**Background**

Nail technicians and people who do their nails at home glue on artificial tips of ABS or acetate, then shorten them. Scissors and ordinary clippers crack the arched plastic and need several bites. We want a nail tip cutter: a hand tool, squeezed in one hand, that takes a tip to length in one stroke.

**Goals**

- Cut tips up to 11 mm wide, arched 4 mm high and 1 mm thick.
- Give a straight end when held square, and a rounded end when the tip is held at up to 45 degrees.
- Need no more than 70 N at the middle of the handle when the edge needs 200 N.
- Open again by itself, pushing the hand back with at least 2 N from the start.
- Keep the finger shielded, with the edge inside the tool's front outline at all times.
- Last 20,000 cuts per cutting edge. The owner can then change it with one ordinary household tool.

**Constraints**

- Volume: 200,000 a year.
- Length: at most 145 mm. Handle ends: at most 80 mm apart when open, over their outsides. Mass: at most 75 g.
- Overload: a full squeeze of 200 N at mid-handle must do no damage, with the handles shut or with the edge stopped by something it cannot cut.
- Environment: plastic dust, damp, acetone, alcohol and salon disinfectant. No rust and no flaking surface.
- Cost: at most 4.50 euros ex works, assembled.
- Maker: a hand tool and cutlery firm with press shop, die casting, injection moulding, turning, milling, wire forming, cold heading, heat treatment, grinding, polishing and plating. It buys strip, wire, bearings and standard fasteners from stockists.

---

Positions are in mm behind the nose (x) and above the body's back (z).

**1. What the hand and the tip ask for**

The hand presses about 55 mm from the lever's pivot. At 70 N that is 3,850 Nmm, so 200 N at the edge allows the blade's drive an arm of at most 19 mm. If the edge jams, a 200 N squeeze puts 200 × 55 / 13.7 ≈ 800 N on the blade, where 13.7 mm is the drive's arm at mid-stroke. That is the overload case for every piece in the path.

**2. Cutting an arch without flattening it**

Clipper jaws would press a 4 mm arch flat before cutting it, and the plastic cracks. Instead the tip goes through a crescent slot in a plate, the holder, and a straight blade crosses the slot. The blade meets both sides of the arch first and works inward to the crown, so only part of the section is cut at once. The tip enters from the back, so the plate lies between finger and blade.

The slot spans 13.5 mm with a 3.5 mm gap. The open edge at x = 11.5 leaves 13.4 mm clear for an 11 mm tip.

**3. A sliding blade, driven by a link**

A blade fixed to the lever would be simpler, but it swings. Even with the pivot right above mid-stroke, 16.5 mm over the shear plane, the edge would lift 0.9 mm at each end of a 10.6 mm stroke, almost a tip's thickness. The blade therefore slides flat on the holder, and a link drives it from a rivet 13.2 mm from the pivot.

- The drive's arm, which is the blade's travel per radian of lever, is 14.7 mm at most. The hand needs 200 × 14.7 / 55 = 53 N, or about 55 N with the spring.
- The lever swings 44.3 degrees. The edge goes from x = 11.5 to 0.9, which is 4.6 mm past the slot's crown and still behind the nose.
- The link slopes down toward the blade, so pushing also presses the blade onto the holder.

**4. Tight screw, free blade**

The blade must lie flat and still run freely. A spacer sits in a slot in the blade and is ground to 1.5 mm against the blade's 1.43 mm. One M3 screw clamps washer, cover, body lips, spacer and holder as a stack, and the blade keeps 0.07 mm of play. The spacer's sides guide it with 0.15 mm across.

The screw threads only into the holder. The passage in the body is 3.5 mm high for 3.4 mm of plates, and the screw draws them up to the lips. The passage height therefore sets no fit, and a folded sheet passage is good enough. A milled guide block would cost machine time on 200,000 pieces, which works against the cost aim.

**5. Handles of folded stainless sheet**

Acetone attacks many handle plastics, and plating can flake. Cast zinc would need plating and thicker walls. The body is about 114 × 30 × 1 mm of unrolled sheet, or 26 g. In 2 mm zinc it would be 46 g and take the tool past 75 g. Body, lever and cover are therefore 430 stainless, polished and unplated.

- **Body, 1 mm.** Its front walls fold into two lips over the plates. Behind them, cheeks lean in by 14 degrees to carry the pivot at x = 43.5, z = 19.5. The rear is a half-round handle.
- **Lever, 1.2 mm.** It is 4.3 mm wide at the pivot, between drawn collars 4.5 mm apart, and widens to a 15 mm grip.
- **Closed stop.** The handle rims meet near the tail, so a hard grip on shut handles does not reach the screw.

**6. One spring, three jobs**

A torsion spring at the pivot would open the lever but leave the link loose on the blade. An extension spring from the link to a tab in the body returns lever and blade. It is also hooked below the link's rivet, so it holds the link's notch down on the blade's tail: 12 N × 2.3 mm ≈ 28 Nmm at rest.

The spring is 304 wire, 1 mm thick and 8 mm across, with 20 coils. It stretches 10 mm at about 1.3 N/mm, from 12 N to 25 N. Loop bending sets the wire: 25 × 3.5 / (π × 1³ / 32) ≈ 890 MPa, or about 1,030 MPa with the loop's curvature and the direct pull. Whether the loops last 20,000 cuts at that is still to be worked out.

**7. Changing the edge**

With the screw out, pressing the link's rear tab lifts its tongue from the blade. Holder, blade and spacer then pull out forward. The cover's end catches the lever about 3 degrees past open, so the link stays in reach of the blade's tail.

The cover also closes off the ends of the pivot pin, which saves riveting it.

**8. Making 200,000 a year**

- **Body:** blank, press to an open channel with dimple and lanced tab, trim, pierce and polish while the inside can be reached. Then close it on a mandrel. Walls must stay open along the press stroke until then.
- **Lever:** blank, press, trim, pierce, ream the pivot holes in line, polish. The lengthwise curve is gentle, with no undercut.
- **Cover:** blank, stamp the warning sign, bend, slot, polish.
- **Holder, 420 stainless:** blank with the crescent, drill, tap while soft, harden, grind the shear face.
- **Blade, 420:** blank, harden to about 54 HRC, grind both faces, then the 35 degree bevel.
- **Spacer, 420:** blank, drill, harden, grind to thickness.
- **Link, 420:** pierce, blank, harden and temper.
- **Pivot pin, 420 wire:** cut, crown the ends, harden, grind to 2.96 mm for 3 mm holes.
- **Rivet, 304 wire:** cold head with a shoulder and a hollow tip.
- **Spring:** coil and loop on an automatic coiler.
- **Bought:** ISO 7045 M3 × 8 screw and ISO 7089 M3 washer.

**9. Putting it together**

1. Lay the blade on the holder and the spacer in the blade's slot.
2. Slide the three into the body until both heads butt on its front, which lines up the holes.
3. Put the link in the lever, insert the rivet and roll its tip over.
4. Set the lever between the collars with the notch over the blade's tail, and push in the pivot pin.
5. Fit cover and washer, and drive the screw.
6. Hook the spring into the link and stretch it over the tab.
7. Oil the slide and pins, check the return and cut a spare tip.

**10. Check against the brief**

- **Largest tip, 11 × 4 × 1 mm:** met, 13.4 mm clear width, 3.5 mm gap and 6 mm of depth for the arch, which takes 5.7 mm at 45 degrees.
- **Straight cut:** met by the straight edge; quality to be tested.
- **45 degree cut:** met in size. At 45 degrees a 1 mm tip needs 1.41 + 1.9 = 3.3 mm of gap, and there is 3.5 mm. With 3 mm only tips up to about 0.75 mm would pass, and a 1 mm tip would tilt to about 40 degrees. A thinner holder would help too, but 1.9 mm already gives under four turns of thread. The price of the wider gap is that tips sit more loosely in a straight cut. Slanted cuts are still to be tried.
- **Hand force, 70 N:** met, about 55 N before friction and 63 N with a coefficient of 0.15.
- **Return push, 2 N:** not shown yet, with 2.3 N before friction. A spring with 10 N at rest would push with only 1.9 N at the start; 12 N at rest gives 1.9 × 12 / 10 ≈ 2.3 N. The spring is soft enough to pull no more than 25 N when shut, because more would load its loops further. Friction takes part of the 0.3 N in hand, so the push is to be measured on assembled tools with the weakest springs the tolerance allows. If it falls short, a stronger spring in thicker wire is needed.
- **Finger shielded:** met on the side where the tip enters, where only the 3.5 mm slot is open, but missed on the cover's side. There the edge can be touched, and a fixed guard would not stop that: at the cover's height, 3.5 mm above the shear plane, slanted tips need an opening of 3.5 + 3.5 = 7 mm, which lets a fingertip in. So a warning triangle is stamped 0.2 mm deep into the cover's slope, where it faces the nose, and the leaflet has to tell the user to keep fingers off that side. That is no shield: a moving guard must be worked out, or the buyer asked whether a warning will do.
- **Edge inside the outline:** met, 0.9 mm behind the nose. Even if the blade overruns until its slot meets the spacer, 0.35 mm remains.
- **20,000 cuts:** to be tested.
- **Edge change:** one screw and a cross-head screwdriver, but not met until the cover stays on by itself.
- **Length, 145 mm:** met, 130 mm.
- **Opening, 80 mm:** met, about 70 mm.
- **Mass, 75 g:** met by estimate, about 64 g; to be weighed.
- **200 N squeeze:** missed by the sum for a jammed edge. The M3 screw is the place to watch, at 800 / 5.03 ≈ 160 MPa in shear. Between lips and floor it also bends with about 640 Nmm, or 400 MPa. Even A2-70 stainless yields at 450 MPa, which leaves too little for tightening. A thicker screw is needed, then a test with the edge jammed and with the handles shut.
- **Salon chemicals:** all stainless, nothing plated; to be tested, also with plastic dust in the blade's 0.07 mm play.
- **Cost:** still to be costed against the 4.50 euros. Folded sheet, blanked plates and a single screw serve it.

Trade-offs I accept:

- The handle's end travels about six times as far as the blade, which is the price of the low hand force.
- The pivot's 0.04 mm of play lets the lever rock slightly sideways.
- The screw's end stands 1 mm proud of the body's back, because it has to reach through the floor hole that supports it.

Still open: while the screw is out, the cover must be held on, since it keeps the pivot pin in and catches the lever. It needs a catch of its own on the body, which isn't in the model yet. Until then the leaflet has to show the owner how.

design.py (build123d, millimetres) builds the pieces and their assembly, and ends with product, the parts list, where each made piece names the folder of its shop programs. Its other words: bodies: what moves as one, the first standing still; joins: how the copies of a body hold; joints: a tree, each at 0 in the pose drawn; stops: copies that meet at the end of a range; loops: pins that close a linkage; followers: pushed along until they touch; springs: their two ends; order: each copy with the way it comes from, and how far; show: about six seconds of the product at work; stands: false if it is held, hung or bolted down; set: formed after fitting; along: threaded on before the wire is fixed; yearly: how many are made in a year; spec: the ratings, loads, sizes and flows of such a product.

FILE: design.py
"""Nail tip cutter, guillotine type. In the tool's own frame x runs from the nose to the tail, y across, z from the body's back toward the lever."""
from math import atan2, cos, degrees, dist, pi, radians, sin, sqrt, tan

from build123d import *

SHEET = 1  # body and cover
LEVER_SHEET = 1.2

# Holder, blade and spacer
NOSE_W, PLATE_R = 17.8, 1  # the heads of holder and blade
SHANK_W = 9.6  # clear of the passage's corner radii
HOLDER_T = 1.9
HOLDER_Z = SHEET + 0.1  # the plates slide in with this play; the screw then draws them up to the lips, so the passage's height sets no fit
SHEAR_Z = HOLDER_Z + HOLDER_T  # the blade runs on the holder
CRESCENT_X, CRESCENT_R, CRESCENT_GAP = 12.2, 5, 3.5  # one gap all round, wide enough for a 1 mm tip at 45 degrees
HOLDER_L, FORK_X = 41, 25.5  # the tang carries the blade's tail, and is forked to clear the link
SPACER_T, SPACER_W, SPACER_L, SPACER_R, SPACER_HOLE = 1.5, 5.55, 9, 0.8, 3.1
BLADE_T, EDGE_X, BEVEL = SPACER_T - 0.07, 11.5, 35  # blade and spacer are both ground to thickness
GUIDE_W, SPARE_OPEN, SPARE_SHUT = 5.7, 0.2, 0.5  # the blade's slot; its ends stay clear of the spacer
TAIL_X, TAIL_W = 41.5, 2  # the blade's tail bar
WINDOW_W, WINDOW_R = 2.2, 0.3  # the slot's narrow end, for the link's tongue
SLOT_W, SLOT_R = 2.6, 0.5  # room for the link in cover, lips and tang
SCREW_X, SCREW_HOLE = 21, 3.2
SCREW_D, SCREW_L, SCREW_HEAD_D, SCREW_HEAD_H = 3, 8, 5.6, 2.4  # ISO 7045 M3 x 8
WASHER_D, WASHER_T = 7, 0.5  # ISO 7089 M3

# Body. Rows: x, half width, floor, corner radius
FRONT, CHEEK_X, HALF, CORNER = 16, 31, 7.2, 2
LIP_END, SEAM = 27.5, 0.2  # under the cover
LIP_Z = SHEAR_Z + SPACER_T + SHEET
BODY_ROWS = [(CHEEK_X, HALF, 0, CORNER), (38, HALF, -0.6, 2.8), (46, HALF, -1.9, 4.5), (54, HALF, -2.9, 5.9), (63, 7.3, -3.3, 6.7), (72, 7.5, -3.4, 7.1),
             (82, 7.8, -3.3, 7.5), (92, 8, -2.5, 7.7), (102, 8, -0.5, 7.7), (112, 8, 2.1, 7.7), (122, 7.9, 4.4, 7.6), (131, 6.7, 6, 6.4)]
BODY_RIM = [(46, 24), (52.5, 17.8), (60, 12), (70, 7.2), (79, 5), (88, 4.3), (99, 5), (112, 7.7), (119, 8.9), (124, 8.6), (128, 7.5), (130.2, 5.5)]
FOLD_Z, FOLD_RISE, LEAN = 6, 0.19, 14  # the cheeks lean in from a line that rises toward the tail
COLLAR_D, COLLAR_PLAY = 4, 0.1  # drawn inward round the pivot holes, collars keep the lever in the middle
DOME, DOME_R = (92, -4.7), 3.5  # centre and radius of the dimple in the floor
TAB_X, TAB_L, TAB_W, TAB_R = 91.4, 6.8, 3, 1.4  # window of the spring's anchor, which is lanced from the dimple's crown
TAB_PATH = [(91.1, -0.9), (92.6, -0.8), (93.7, 3.3), (96.2, 3.3)]

# Cover. Rows along its slope, from the foot: distance, half width, corner radius
COVER_W, COVER_Z, COVER_R, SLOT_END = 13, LIP_Z + SHEET, 6, 33.5
FOOT, SLOPE, FLARE = (30.5, COVER_Z), 62, 9  # where the slope begins, its angle, and the ears' splay
COVER_ROWS = [(3.6, 8.3, 2), (8.5, 6.9, 2.3), (13.5, 5.7, 2.6), (20, 4.4, 2.6), (26, 3.3, 2.6)]
EAR_S, EAR_R, EAR_L = 16.6, 3.4, 7.4
SIGN_S, SIGN_W, SIGN_LINE, SIGN_DEPTH = 7.5, 8.4, 0.6, 0.2  # warning triangle, stamped into the slope
SIGN_MARK = [(9.1, 0.7), (11.1, 2.2)]  # its exclamation mark: middle and length of dot and bar
CHEEK_GAP = 2  # from the cover's face to the cheeks' front edges

# Lever, about its pivot, hollow side up. Rows as for the body
PIVOT, OPEN, SWING = (43.5, 19.5), 38, 44.3  # shut, the handles' rims meet, so a hard grip doesn't reach the screw
CATCH_PLAY = 0.25  # the cover's end catches the lever's back while the link is lifted off the blade
NECK, NOSE_R = 2.15, 3.9  # half width at pivot and link, radius round the pivot
LEVER_ROWS = [(-4.5, NECK, -5.4, 2.1), (0, NECK, -5.6, 2.1), (4.5, NECK, -5.8, 2.1), (10, 2.4, -6.3, 2.3), (19, 4, -7.6, 3.8), (30, 6.6, -9.4, 6.2), (41, 7.5, -10, 7.2),
              (52, 7.5, -9, 7.2), (63, 7.5, -6.6, 7.2), (74, 7.5, -3.3, 7.2), (80, 7.2, -1.9, 6.9), (86, 6.3, -1.2, 6)]
LEVER_RIM = [(4, 14.7), (6, 12.3), (9, 10.2), (12.5, 8.2), (18, 5.3), (28.5, 0.8), (38, -1.7), (48, -2.6), (59, -1.2), (67.5, 1), (73.5, 2.2), (79, 1.5), (82.5, 0.4), (85, -1.8)]
GRIP, GRIP_FORCE = (55, 8.4), 200  # where the fingers bear on the lever's back, and a hand's full squeeze in N
CRANK, EYE_R = (1, 13.2), 3.4  # place of the link's rivet
PIN_D, PIN_L, PIN_HOLE, PIN_CROWN = 2.96, 9, 3, (1.25, 0.3)  # the cover's ears trap the pivot pin
RIVET_D, RIVET_TAIL, RIVET_PLAY = 3.4, 2.4, 0.1  # the step between them bears on the lever's far side
RIVET_HEAD, RIVET_ROLL = (2.5, 0.8), (1.9, 0.5)  # radius and height at the rivet's ends
RIVET_BORE, RIVET_EDGE = 1.5, 0.3

# Link, about its rivet, x toward the tail
LINK_T, NOTCH_W = 1.5, 2.7
HOOK, HOOK_HOLE = (1.8, -4.1), 1.8  # below the rivet, so that the spring keeps the notch down on the blade

# Spring
WIRE, SPRING_D, COILS = 1, 8, 20  # pulls 12 N at rest and 25 N when shut
ANCHOR = (94.8, 2.3)


def turned(point, angle, origin):
    """Where a point of a piece lies in x and z, when the piece is turned by angle and set on origin."""
    c, s = cos(radians(angle)), sin(radians(angle))
    return origin[0] + c * point[0] - s * point[1], origin[1] + s * point[0] + c * point[1]


def aim(start, end):
    return degrees(atan2(end[1] - start[1], end[0] - start[0]))


def both_sides(side):
    """A half outline (x, y), closed by its mirror image."""
    return [*side, *[(x, -y) for x, y in reversed(side)]]


TAIL = (TAIL_X, SHEAR_Z + BLADE_T / 2)
RIVET, RIVET_SHUT = (turned((CRANK[0], -CRANK[1]), angle, PIVOT) for angle in (OPEN, OPEN - SWING))
LINK_L, LINK_ANGLE = dist(TAIL, RIVET), aim(TAIL, RIVET)
STROKE = TAIL_X - RIVET_SHUT[0] + sqrt(LINK_L**2 - (RIVET_SHUT[1] - TAIL[1]) ** 2)
GUIDE_X, GUIDE_END = SCREW_X - SPACER_L / 2 - SPARE_OPEN, SCREW_X + SPACER_L / 2 + STROKE + SPARE_SHUT
GUIDE = both_sides([(TAIL_X - TAIL_W / 2, WINDOW_W / 2), (GUIDE_END, WINDOW_W / 2), (GUIDE_END, GUIDE_W / 2), (GUIDE_X, GUIDE_W / 2)])
SHOULDER = FRONT - 0.05  # both heads butt on the body: that lines the plates up for the screw, and stops the blade's return
RIVET_HOLE, TAIL_HOLE = RIVET_D + RIVET_PLAY, RIVET_TAIL + RIVET_PLAY
EYE = turned((HOOK[0] + 0.3, HOOK[1] - 0.2), LINK_ANGLE, RIVET)  # the spring's front loop, at the back of its hole
SPRING_L = dist(EYE, ANCHOR)
PILOT = 1.3  # pierced in the cheeks, and drawn out to the collars
PIN_PROFILE = both_sides([(0, -PIN_L / 2), (PIN_D / 2 - PIN_CROWN[0], -PIN_L / 2), (PIN_D / 2, PIN_CROWN[1] - PIN_L / 2)])
LINK_OUTLINE = [  # x, y, corner radius
    (-LINK_L - 4.4, 4, 2.5), (-LINK_L - 3.6, -1.1, 1.4),  # tongue
    (-LINK_L - NOTCH_W / 2, -1.1, 0.5), (-LINK_L - NOTCH_W / 2, NOTCH_W / 2, 1.3),  # pulling face
    (-LINK_L + NOTCH_W / 2, NOTCH_W / 2, 1.3), (-LINK_L + NOTCH_W / 2, -1.5, 0.5),  # pushing face
    (-4, -1.5, 5), (0.3, -6.85, 2.8), (4.55, -6.85, 2.7),  # lobe for the spring
    (4.55, -1.4, 0.8), (9.6, -0.9, 0.9), (9.6, 1.1, 0.9), (0.8, 3.8, 4)]  # release tab


def upright(point):
    """Where a point of a cheek lies before the cheek is folded in."""
    x, z = point
    return x, z + max(z - FOLD_Z - FOLD_RISE * (x - CHEEK_X), 0) * (1 / cos(radians(LEAN)) - 1)


def loft_sections(sections):
    """A smooth solid along x through U sections: x, one side as (y, z) from the floor up, corner radius."""
    with BuildPart() as form:
        for x, side, radius in sections:
            with BuildSketch(Plane.YZ.offset(x)) as section:
                Polygon(*side, *[(-y, z) for y, z in reversed(side)], align=None)
                fillet(section.vertices().group_by(Axis.Y)[0], radius)
        loft()
    return form.part


def trough(rows, inset=0, lean=0):
    """The solid inside a handle's outer face, or inset from it."""
    sections = []
    for x, half, floor, radius in rows:
        y, fold = half - inset, FOLD_Z + FOLD_RISE * (x - CHEEK_X)
        wall = [(y, fold), (y - 20 * tan(radians(lean)), fold + 20)] if lean else [(y, 30)]
        sections.append((x, [(y, floor + inset), *wall], radius - inset))
    return loft_sections(sections)


def channel(inset=0, lean=0):
    """The body's trough, with its dimple."""
    return trough(BODY_ROWS, inset, lean) - Pos(DOME[0], 0, DOME[1]) * Rot(90, 0, 0) * Sphere(DOME_R + inset, mode=Mode.PRIVATE)


def hood(inset=0):
    """The solid under the cover's outer face, or inset from it: flat, bend and arched slope."""
    arch = loft_sections([(s, [(half - inset + z * tan(radians(FLARE)), z) for z in (inset, 25)], radius - inset) for s, half, radius in COVER_ROWS])
    start = COVER_ROWS[0][0]
    with BuildPart() as form:
        with BuildSketch(Plane.XZ):
            with BuildLine():
                top, heel = (turned((start, -depth), SLOPE, FOOT) for depth in (inset, 20))
                bend = RadiusArc((FOOT[0] - start, COVER_Z - inset), top, -(COVER_R + inset))
                Polyline(bend @ 1, heel, (FRONT - 2, heel[1]), (FRONT - 2, COVER_Z - inset), bend @ 0)
            make_face()
        extrude(amount=COVER_W, both=True)
        add(Pos(FOOT[0], 0, FOOT[1]) * Rot(0, -SLOPE, 0) * Rot(180, 0, 0) * arch)
    return form.part


def tab():
    """The spring's anchor: it steps up from the floor and runs on toward the tail."""
    with BuildPart() as hook:
        with BuildSketch(Plane.XZ):
            with BuildLine():
                FilletPolyline(TAB_PATH, radius=1.5 * SHEET)
            trace(line_width=SHEET)
        extrude(amount=TAB_W / 2 - 0.05, both=True)
        fillet(hook.faces().sort_by(Axis.X)[-1].edges().sort_by(SortBy.LENGTH)[:2], TAB_R)
    return hook.part


def keyhole(end):
    """The screw's hole, and the slot for the link behind it."""
    with BuildSketch() as hole:
        Circle(SCREW_HOLE / 2)
        RectangleRounded(end - SCREW_X, SLOT_W, SLOT_R, align=(Align.MIN, Align.CENTER))
    return hole.sketch


def window():
    """The room that the tab is lanced from."""
    with BuildPart() as room:
        with BuildSketch() as plan:
            with Locations((TAB_X + TAB_L / 2, 0)):
                Rectangle(TAB_L, TAB_W)
            fillet(plan.vertices().group_by(Axis.X)[-1], TAB_R)
        extrude(amount=5, both=True)
    return room.part


def make_body(closed=True):
    """closed=False: as pressed, with lips and cheeks upright and no collars."""
    lean = LEAN if closed else 0
    edge = [turned((s, -CHEEK_GAP), SLOPE, FOOT) for s in (1, 20.5)] + BODY_RIM
    foot, apex, *top = edge if closed else map(upright, edge)
    shoulder = LIP_Z - CORNER
    with BuildPart() as room:
        add(channel(SHEET, lean))
        if closed:
            for way in (1, -1):
                with BuildSketch(Plane.XZ.offset(way * (NECK + COLLAR_PLAY))), Locations(PIVOT):
                    Circle(COLLAR_D / 2)
                extrude(amount=way * HALF, mode=Mode.SUBTRACT)
    with BuildPart() as body:
        add(channel(0, lean))
        add(room.part, mode=Mode.SUBTRACT)
        with BuildSketch(Plane.XZ) as side:
            with BuildLine():
                rim = Spline(top)
                Polyline(rim @ 1, (BODY_RIM[-1][0], -5), (CHEEK_X, -5), (CHEEK_X, FOLD_Z), foot, apex, rim @ 0)
            make_face()
            fillet(side.vertices().sort_by(Axis.Y)[-2:], 1.5)
        extrude(amount=2 * HALF, both=True, mode=Mode.INTERSECT)
        # two lips close the head's passage; the screw passes through their notches, and its tip bears in the floor
        middle = shoulder + pi / 2 * (CORNER - SHEET / 2) + HALF - CORNER  # where the seam's middle lies on an upright lip
        high = LIP_Z if closed else middle - SEAM / 2 + CORNER
        with BuildSketch(Plane.YZ.offset(FRONT)):
            with Locations((0, high / 2)):
                RectangleRounded(2 * HALF, high, CORNER)
                RectangleRounded(2 * (HALF - SHEET), high - 2 * SHEET, CORNER - SHEET, mode=Mode.SUBTRACT)
            with Locations((0, high)):
                Rectangle(SEAM if closed else 3 * HALF, 2 * CORNER, mode=Mode.SUBTRACT)
        extrude(amount=CHEEK_X - FRONT)
        with BuildSketch(Plane.XY.offset(LIP_Z) if closed else Plane.XZ), Locations((SCREW_X, 0 if closed else middle)):
            add(keyhole(CHEEK_X))
        extrude(amount=CORNER if closed else 2 * HALF, both=True, mode=Mode.SUBTRACT)
        # behind the lips the walls unroll into the cheeks, with no notch, for they carry the blade's whole force
        with Locations((LIP_END, 0, shoulder)):
            Box(CHEEK_X - LIP_END, 3 * HALF, high, align=(Align.MIN, Align.CENTER, Align.MIN), mode=Mode.SUBTRACT)
        for way in (1, -1):
            root = Vector(way * (HALF - SHEET / 2), shoulder)
            for x in (LIP_END, CHEEK_X):
                with BuildSketch(Plane.YZ.offset(x)):
                    with BuildLine():
                        if closed and x == LIP_END:
                            JernArc(root, (0, 1), CORNER - SHEET / 2, way * 90)
                        else:
                            Line(root, (root.X, FOLD_Z))
                    trace(line_width=SHEET)
            loft()
        with Locations((SCREW_X, 0, SHEET)):
            Hole(SCREW_HOLE / 2, depth=SHEET)
        with Locations(Plane.XZ), Locations(PIVOT if closed else upright(PIVOT)):
            Hole((PIN_HOLE if closed else PILOT) / 2)
        add(window(), mode=Mode.SUBTRACT)
        add(tab())
    return body.part


def make_lever():
    # the back begins with an edge that faces the cover's end
    end = [turned((EAR_S + EAR_R + CATCH_PLAY, -depth), SLOPE, FOOT) for depth in (-6, 4)]
    stop = [turned((x - PIVOT[0], PIVOT[1] - z), OPEN, (0, 0)) for x, z in end]
    with BuildPart() as lever:
        add(trough(LEVER_ROWS))
        add(trough(LEVER_ROWS, LEVER_SHEET), mode=Mode.SUBTRACT)
        with BuildSketch(Plane.XZ) as side:
            Circle(NOSE_R)
            with Locations(CRANK):
                Circle(EYE_R)
            make_hull()
            with BuildLine():
                rim = Spline(LEVER_RIM)
                Polyline(rim @ 1, (LEVER_RIM[-1][0], -12), *stop, CRANK, rim @ 0)
            make_face()
            fillet(side.vertices().sort_by_distance((1, -NOSE_R, 0))[0], 0.6)
        extrude(amount=10, both=True, mode=Mode.INTERSECT)
        with Locations(Plane.XZ):
            Hole(PIN_HOLE / 2)
        for way, hole in ((1, RIVET_HOLE), (-1, TAIL_HOLE)):
            with BuildSketch(Plane.XZ), Locations(CRANK):
                Circle(hole / 2)
            extrude(amount=way * 2 * NECK, mode=Mode.SUBTRACT)
    return lever.part


def make_cover():
    ear = EAR_R - EAR_L
    edge = [(COVER_ROWS[0][0], -SHEET - 0.1), (EAR_S - EAR_R, -CHEEK_GAP), (EAR_S - EAR_R, ear), (EAR_S + EAR_R, ear), (EAR_S + EAR_R, SHEET)]
    with BuildPart() as cover:
        add(hood())
        add(hood(SHEET), mode=Mode.SUBTRACT)
        with BuildSketch(Plane.XZ):
            Polygon((FRONT, COVER_Z + SHEET), (FRONT, 0), (CHEEK_X, 0), *[turned(p, SLOPE, FOOT) for p in edge], align=None)
            with Locations(turned((EAR_S, ear), SLOPE, FOOT)):
                Circle(EAR_R)
        extrude(amount=COVER_W, both=True, mode=Mode.INTERSECT)
        with BuildSketch(), Locations((0, COVER_W), (0, -COVER_W)):  # the strip's edges, up to the ears
            Rectangle(2 * turned(edge[1], SLOPE, FOOT)[0], COVER_W)
        extrude(amount=30, mode=Mode.SUBTRACT)
        with BuildSketch(), Locations((SCREW_X, 0)):
            add(keyhole(SLOT_END))
        extrude(amount=20, mode=Mode.SUBTRACT)
        with BuildSketch(Plane(Pos(FOOT[0], 0, FOOT[1]) * Rot(0, -SLOPE, 0))):  # the warning sign, on the slope's outer face
            for inset, mode in ((0, Mode.ADD), (SIGN_LINE, Mode.SUBTRACT)):
                base, half = SIGN_S + inset, SIGN_W / 2 - inset * sqrt(3)
                Polygon((base, half), (base, -half), (base + half * sqrt(3), 0), align=None, mode=mode)
            for s, length in SIGN_MARK:
                with Locations((s, 0)):
                    Rectangle(length, SIGN_LINE)
        extrude(amount=SIGN_DEPTH, both=True, mode=Mode.SUBTRACT)
    return cover.part


def tee(front, end):
    """Corners of holder and blade: a wide head on a narrow shank."""
    return both_sides([(end, SHANK_W / 2), (SHOULDER, SHANK_W / 2), (SHOULDER, NOSE_W / 2), (front, NOSE_W / 2)])


def make_holder():
    with BuildPart() as holder:
        with BuildSketch() as plan:
            Polygon(*tee(0, HOLDER_L), align=None)
            with Locations((HOLDER_L, 0)):
                SlotOverall(2 * (HOLDER_L - FORK_X), SLOT_W, mode=Mode.SUBTRACT)
            fillet([v for v in plan.vertices() if not FORK_X - 1 < v.X < HOLDER_L - 1], PLATE_R)
            SlotArc(CenterArc((CRESCENT_X, 0), CRESCENT_R, 90, 180), CRESCENT_GAP, mode=Mode.SUBTRACT)
        extrude(amount=HOLDER_T)
        with Locations((SCREW_X, 0)):
            Hole(SCREW_D / 2)
    return holder.part


def make_blade():
    with BuildPart() as blade:
        with BuildSketch() as plan:
            Polygon(*tee(EDGE_X, TAIL_X + TAIL_W / 2), align=None)
            fillet(plan.vertices(), PLATE_R)
        extrude(amount=BLADE_T)
        with BuildSketch() as slot:
            Polygon(*GUIDE, align=None)
            fillet([v for v in slot.vertices() if abs(v.Y) > WINDOW_W], SPACER_R)
            fillet([v for v in slot.vertices() if abs(v.Y) < WINDOW_W / 2 + WINDOW_R], WINDOW_R)
        extrude(amount=BLADE_T, mode=Mode.SUBTRACT)
        split(bisect_by=Plane(Pos(EDGE_X, 0, 0) * Rot(0, -BEVEL, 0)), keep=Keep.BOTTOM)
    return blade.part


def make_spacer():
    with BuildPart() as spacer:
        with BuildSketch():
            RectangleRounded(SPACER_L, SPACER_W, SPACER_R)
        extrude(amount=SPACER_T)
        Hole(SPACER_HOLE / 2)
    return spacer.part


def make_link():
    with BuildPart() as link:
        with BuildSketch() as plan:
            Polygon(*[(x, y) for x, y, _ in LINK_OUTLINE], align=None)
            for x, y, radius in LINK_OUTLINE:
                fillet(plan.vertices().sort_by_distance((x, y, 0))[0], radius)
        extrude(amount=LINK_T)
        Hole(RIVET_HOLE / 2)
        with Locations(HOOK):
            Hole(HOOK_HOLE / 2)
    return link.part


def make_pivot_pin():
    with BuildPart() as pin:
        with BuildSketch(Plane.XZ):
            Polygon(*PIN_PROFILE, align=None)
        revolve(axis=Axis.Z)
    return pin.part


def make_spring():
    """The room that coils and loops take, from loop to loop"""
    with BuildPart() as spring:
        with BuildSketch():
            Circle(SPRING_D / 2)
            Circle(SPRING_D / 2 - WIRE, mode=Mode.SUBTRACT)
        extrude(amount=SPRING_L)
    return spring.part


def make_rivet():
    """A shoulder rivet. Its hollow tip is rolled over and grips the lever's far side against the shoulder, so the link stays free."""
    (head, high), (roll, low), shank, tail, bore = RIVET_HEAD, RIVET_ROLL, RIVET_D / 2, RIVET_TAIL / 2, RIVET_BORE / 2
    step, end = LEVER_SHEET - 2 * NECK, -2 * NECK
    with BuildPart() as rivet:
        with BuildSketch(Plane.XZ) as section:
            Polygon((0, high), (head, high), (head, 0), (shank, 0), (shank, step), (tail, step), (tail, end),
                    (roll, end), (roll, end - low), (bore, end - low), (bore, end), (0, end + RIVET_EDGE), align=None)
            fillet([section.vertices().group_by(Axis.X)[-1].sort_by(Axis.Y)[-1], *section.vertices().group_by(Axis.Y)[0]], RIVET_EDGE)
        revolve(axis=Axis.Z)
    return rivet.part


def make_screw():
    with BuildPart() as screw:
        Cylinder(SCREW_HEAD_D / 2, SCREW_HEAD_H, align=(Align.CENTER, Align.CENTER, Align.MIN))
        fillet(screw.edges().group_by(Axis.Z)[-1], 1.3)
        Cylinder(SCREW_D / 2, SCREW_L, align=(Align.CENTER, Align.CENTER, Align.MAX))
        chamfer(screw.edges().group_by(Axis.Z)[0], 0.35)
        for plane in (Plane.XZ, Plane.YZ):  # cross recess
            with BuildSketch(plane):
                Polygon((-1.5, SCREW_HEAD_H), (-0.5, 0.7), (0.5, 0.7), (1.5, SCREW_HEAD_H), align=None)
            extrude(amount=0.35, both=True, mode=Mode.SUBTRACT)
    return screw.part


def make_washer():
    with BuildPart() as washer:
        Cylinder(WASHER_D / 2, WASHER_T, align=(Align.CENTER, Align.CENTER, Align.MIN))
        Hole(SCREW_HOLE / 2)
    return washer.part

def at(x=0, z=0, angle=0):
    """A place in the tool's middle plane."""
    return Pos(x, -z, NOSE_W / 2) * Rot(90, 0, 0) * Rot(0, -angle, 0)


def spot(point):
    return list(at(*point).position)


if __name__ == "__main__":
    across = Rot(-90, 0, 0)
    assembly = Compound(children=[
        at() * make_body(),  # Body-1
        at(0, HOLDER_Z) * make_holder(),  # Holder-1
        at(0, SHEAR_Z) * make_blade(),  # Blade-1
        at(SCREW_X, SHEAR_Z) * make_spacer(),  # Spacer-1
        at() * make_cover(),  # Cover-1
        at(SCREW_X, COVER_Z) * make_washer(),  # Washer-1
        at(SCREW_X, COVER_Z + WASHER_T) * make_screw(),  # Screw-1
        at(*PIVOT) * across * make_pivot_pin(),  # Pivot pin-1
        at(*PIVOT, OPEN) * Rot(180, 0, 0) * make_lever(),  # Lever-1
        at(*RIVET) * across * Pos(0, 0, NECK) * make_rivet(),  # Rivet-1
        at(*RIVET, LINK_ANGLE) * Rot(90, 0, 0) * Pos(0, 0, -LINK_T / 2) * make_link(),  # Link-1
        at(*EYE, aim(EYE, ANCHOR)) * Rot(0, 90, 0) * Rot(0, 0, 90) * make_spring(),  # Spring-1
    ])

product = {
    "name": "Nail tip cutter",
    "yearly": 200000,

    "pieces": {  # 430 is a rust-free 17% chrome steel: it takes a mirror polish and is not plated
        "Body": {"folder": "body", "material": "stainless steel 430", "finish": "polished chrome steel"},
        "Lever": {"folder": "lever", "material": "stainless steel 430", "finish": "polished chrome steel"},
        "Cover": {"folder": "cover", "material": "stainless steel 430", "finish": "polished chrome steel"},
        "Holder": {"folder": "holder", "material": "stainless steel 420", "finish": "stainless steel",
                   "threads": [{"male": False, "d": SCREW_D, "pitch": 0.5, "from": [SCREW_X, 0, HOLDER_T], "to": [SCREW_X, 0, 0]}]},
        "Blade": {"folder": "blade", "material": "stainless steel 420", "finish": "stainless steel"},
        "Spacer": {"folder": "spacer", "material": "stainless steel 420", "finish": "stainless steel"},
        "Link": {"folder": "link", "material": "stainless steel 420", "finish": "stainless steel"},
        "Pivot pin": {"folder": "pivot_pin", "material": "stainless steel 420", "finish": "stainless steel"},
        "Spring": {"folder": "spring", "material": "stainless steel 304", "finish": "stainless steel"},
        "Rivet": {"folder": "rivet", "material": "stainless steel 304", "finish": "stainless steel", "set": True},
        "Screw": {"bought": "ISO7045 M3x8", "material": "stainless steel 304", "finish": "stainless steel"},
        "Washer": {"bought": "ISO7089 M3", "material": "stainless steel 304", "finish": "stainless steel"},
    },
    "bodies": {"frame": ["Body-1"], "lever": ["Lever-1", "Rivet-1"], "link": ["Link-1"], "blade": ["Blade-1"]},
    "joins": [["Rivet-1", "Lever-1", "stake"]],
    "joints": [
        {"name": "squeeze", "type": "hinge", "on": "frame", "moves": "lever", "at": spot(PIVOT), "axis": [0, 0, 1], "range": [0, SWING]},
        # above 0 the release tab is pressed and the tongue lifts: with the screw out, the plates then pull out forward
        {"name": "knee", "type": "hinge", "on": "lever", "moves": "link", "at": spot(RIVET), "axis": [0, 0, 1], "range": [-29, 16]},
        {"name": "cut", "type": "slide", "on": "frame", "moves": "blade", "at": spot(TAIL), "axis": [-1, 0, 0], "range": [0, STROKE + SPARE_SHUT]},
    ],
    "loops": [{"between": ["link", "blade"], "type": "slot", "at": spot(TAIL), "axis": [0, 0, 1], "along": [sin(radians(LINK_ANGLE)), cos(radians(LINK_ANGLE)), 0]}],
    "followers": [{"joint": "knee", "between": ["Link-1", "Blade-1"], "toward": -1}],
    "stops": [{"joint": "squeeze", "at": 0, "between": ["Blade-1", "Body-1"]}, {"joint": "squeeze", "at": SWING, "between": ["Lever-1", "Body-1"]}],
    "springs": [{"copy": "Spring-1", "from": ["link", spot(EYE)], "to": ["frame", spot(ANCHOR)]}],
    "order": [
        {"put": ["Body-1"]},
        {"group": "plates", "steps": [{"put": ["Holder-1"]}, {"put": ["Blade-1"], "from": [0, -1, 0], "travel": 10}, {"put": ["Spacer-1"], "from": [0, -1, 0], "travel": 10}]},
        {"put": ["@plates"], "from": [-1, 0, 0], "travel": 30},
        {"group": "handle", "steps": [{"put": ["Lever-1"]}, {"put": ["Link-1"], "from": [0, 1, 0], "travel": 20}, {"put": ["Rivet-1"], "from": [0, 0, 1], "travel": 10}]},
        {"put": ["@handle"], "path": [[-1.8, -3, 0], [40, -15, 0]]},
        {"put": ["Pivot pin-1"], "from": [0, 0, 1], "travel": 15},
        {"put": ["Cover-1"], "from": [-2, -1, 0], "travel": 25},
        {"put": ["Washer-1"], "from": [0, -1, 0], "travel": 25},
        {"put": ["Screw-1"], "from": [0, -1, 0], "travel": 25},
        {"put": ["Spring-1"], "from": [1, -0.5, 0], "travel": 40},  # it is hooked into the link and stretched over the tab
    ],
    "show": [{"move": {"squeeze": angle}, "seconds": 1.7} for angle in (SWING, 0, SWING, 0)],
    "stands": False,
    "spec": {"size": [130, None, None], "grams": 60,
             "loads": [{"on": "Lever-1", "newtons": GRIP_FORCE, "at": spot(turned(GRIP, OPEN, PIVOT)), "way": [sin(radians(OPEN)), cos(radians(OPEN)), 0]},
                       {"joint": "squeeze", "newtons": 130}],  # the same grip against the stop, as an equal moment from the lever's end
             "work": [{"drive": "squeeze", "by": "hand", "out": "cut", "travel": 10.5, "newtons": 200}]},
}
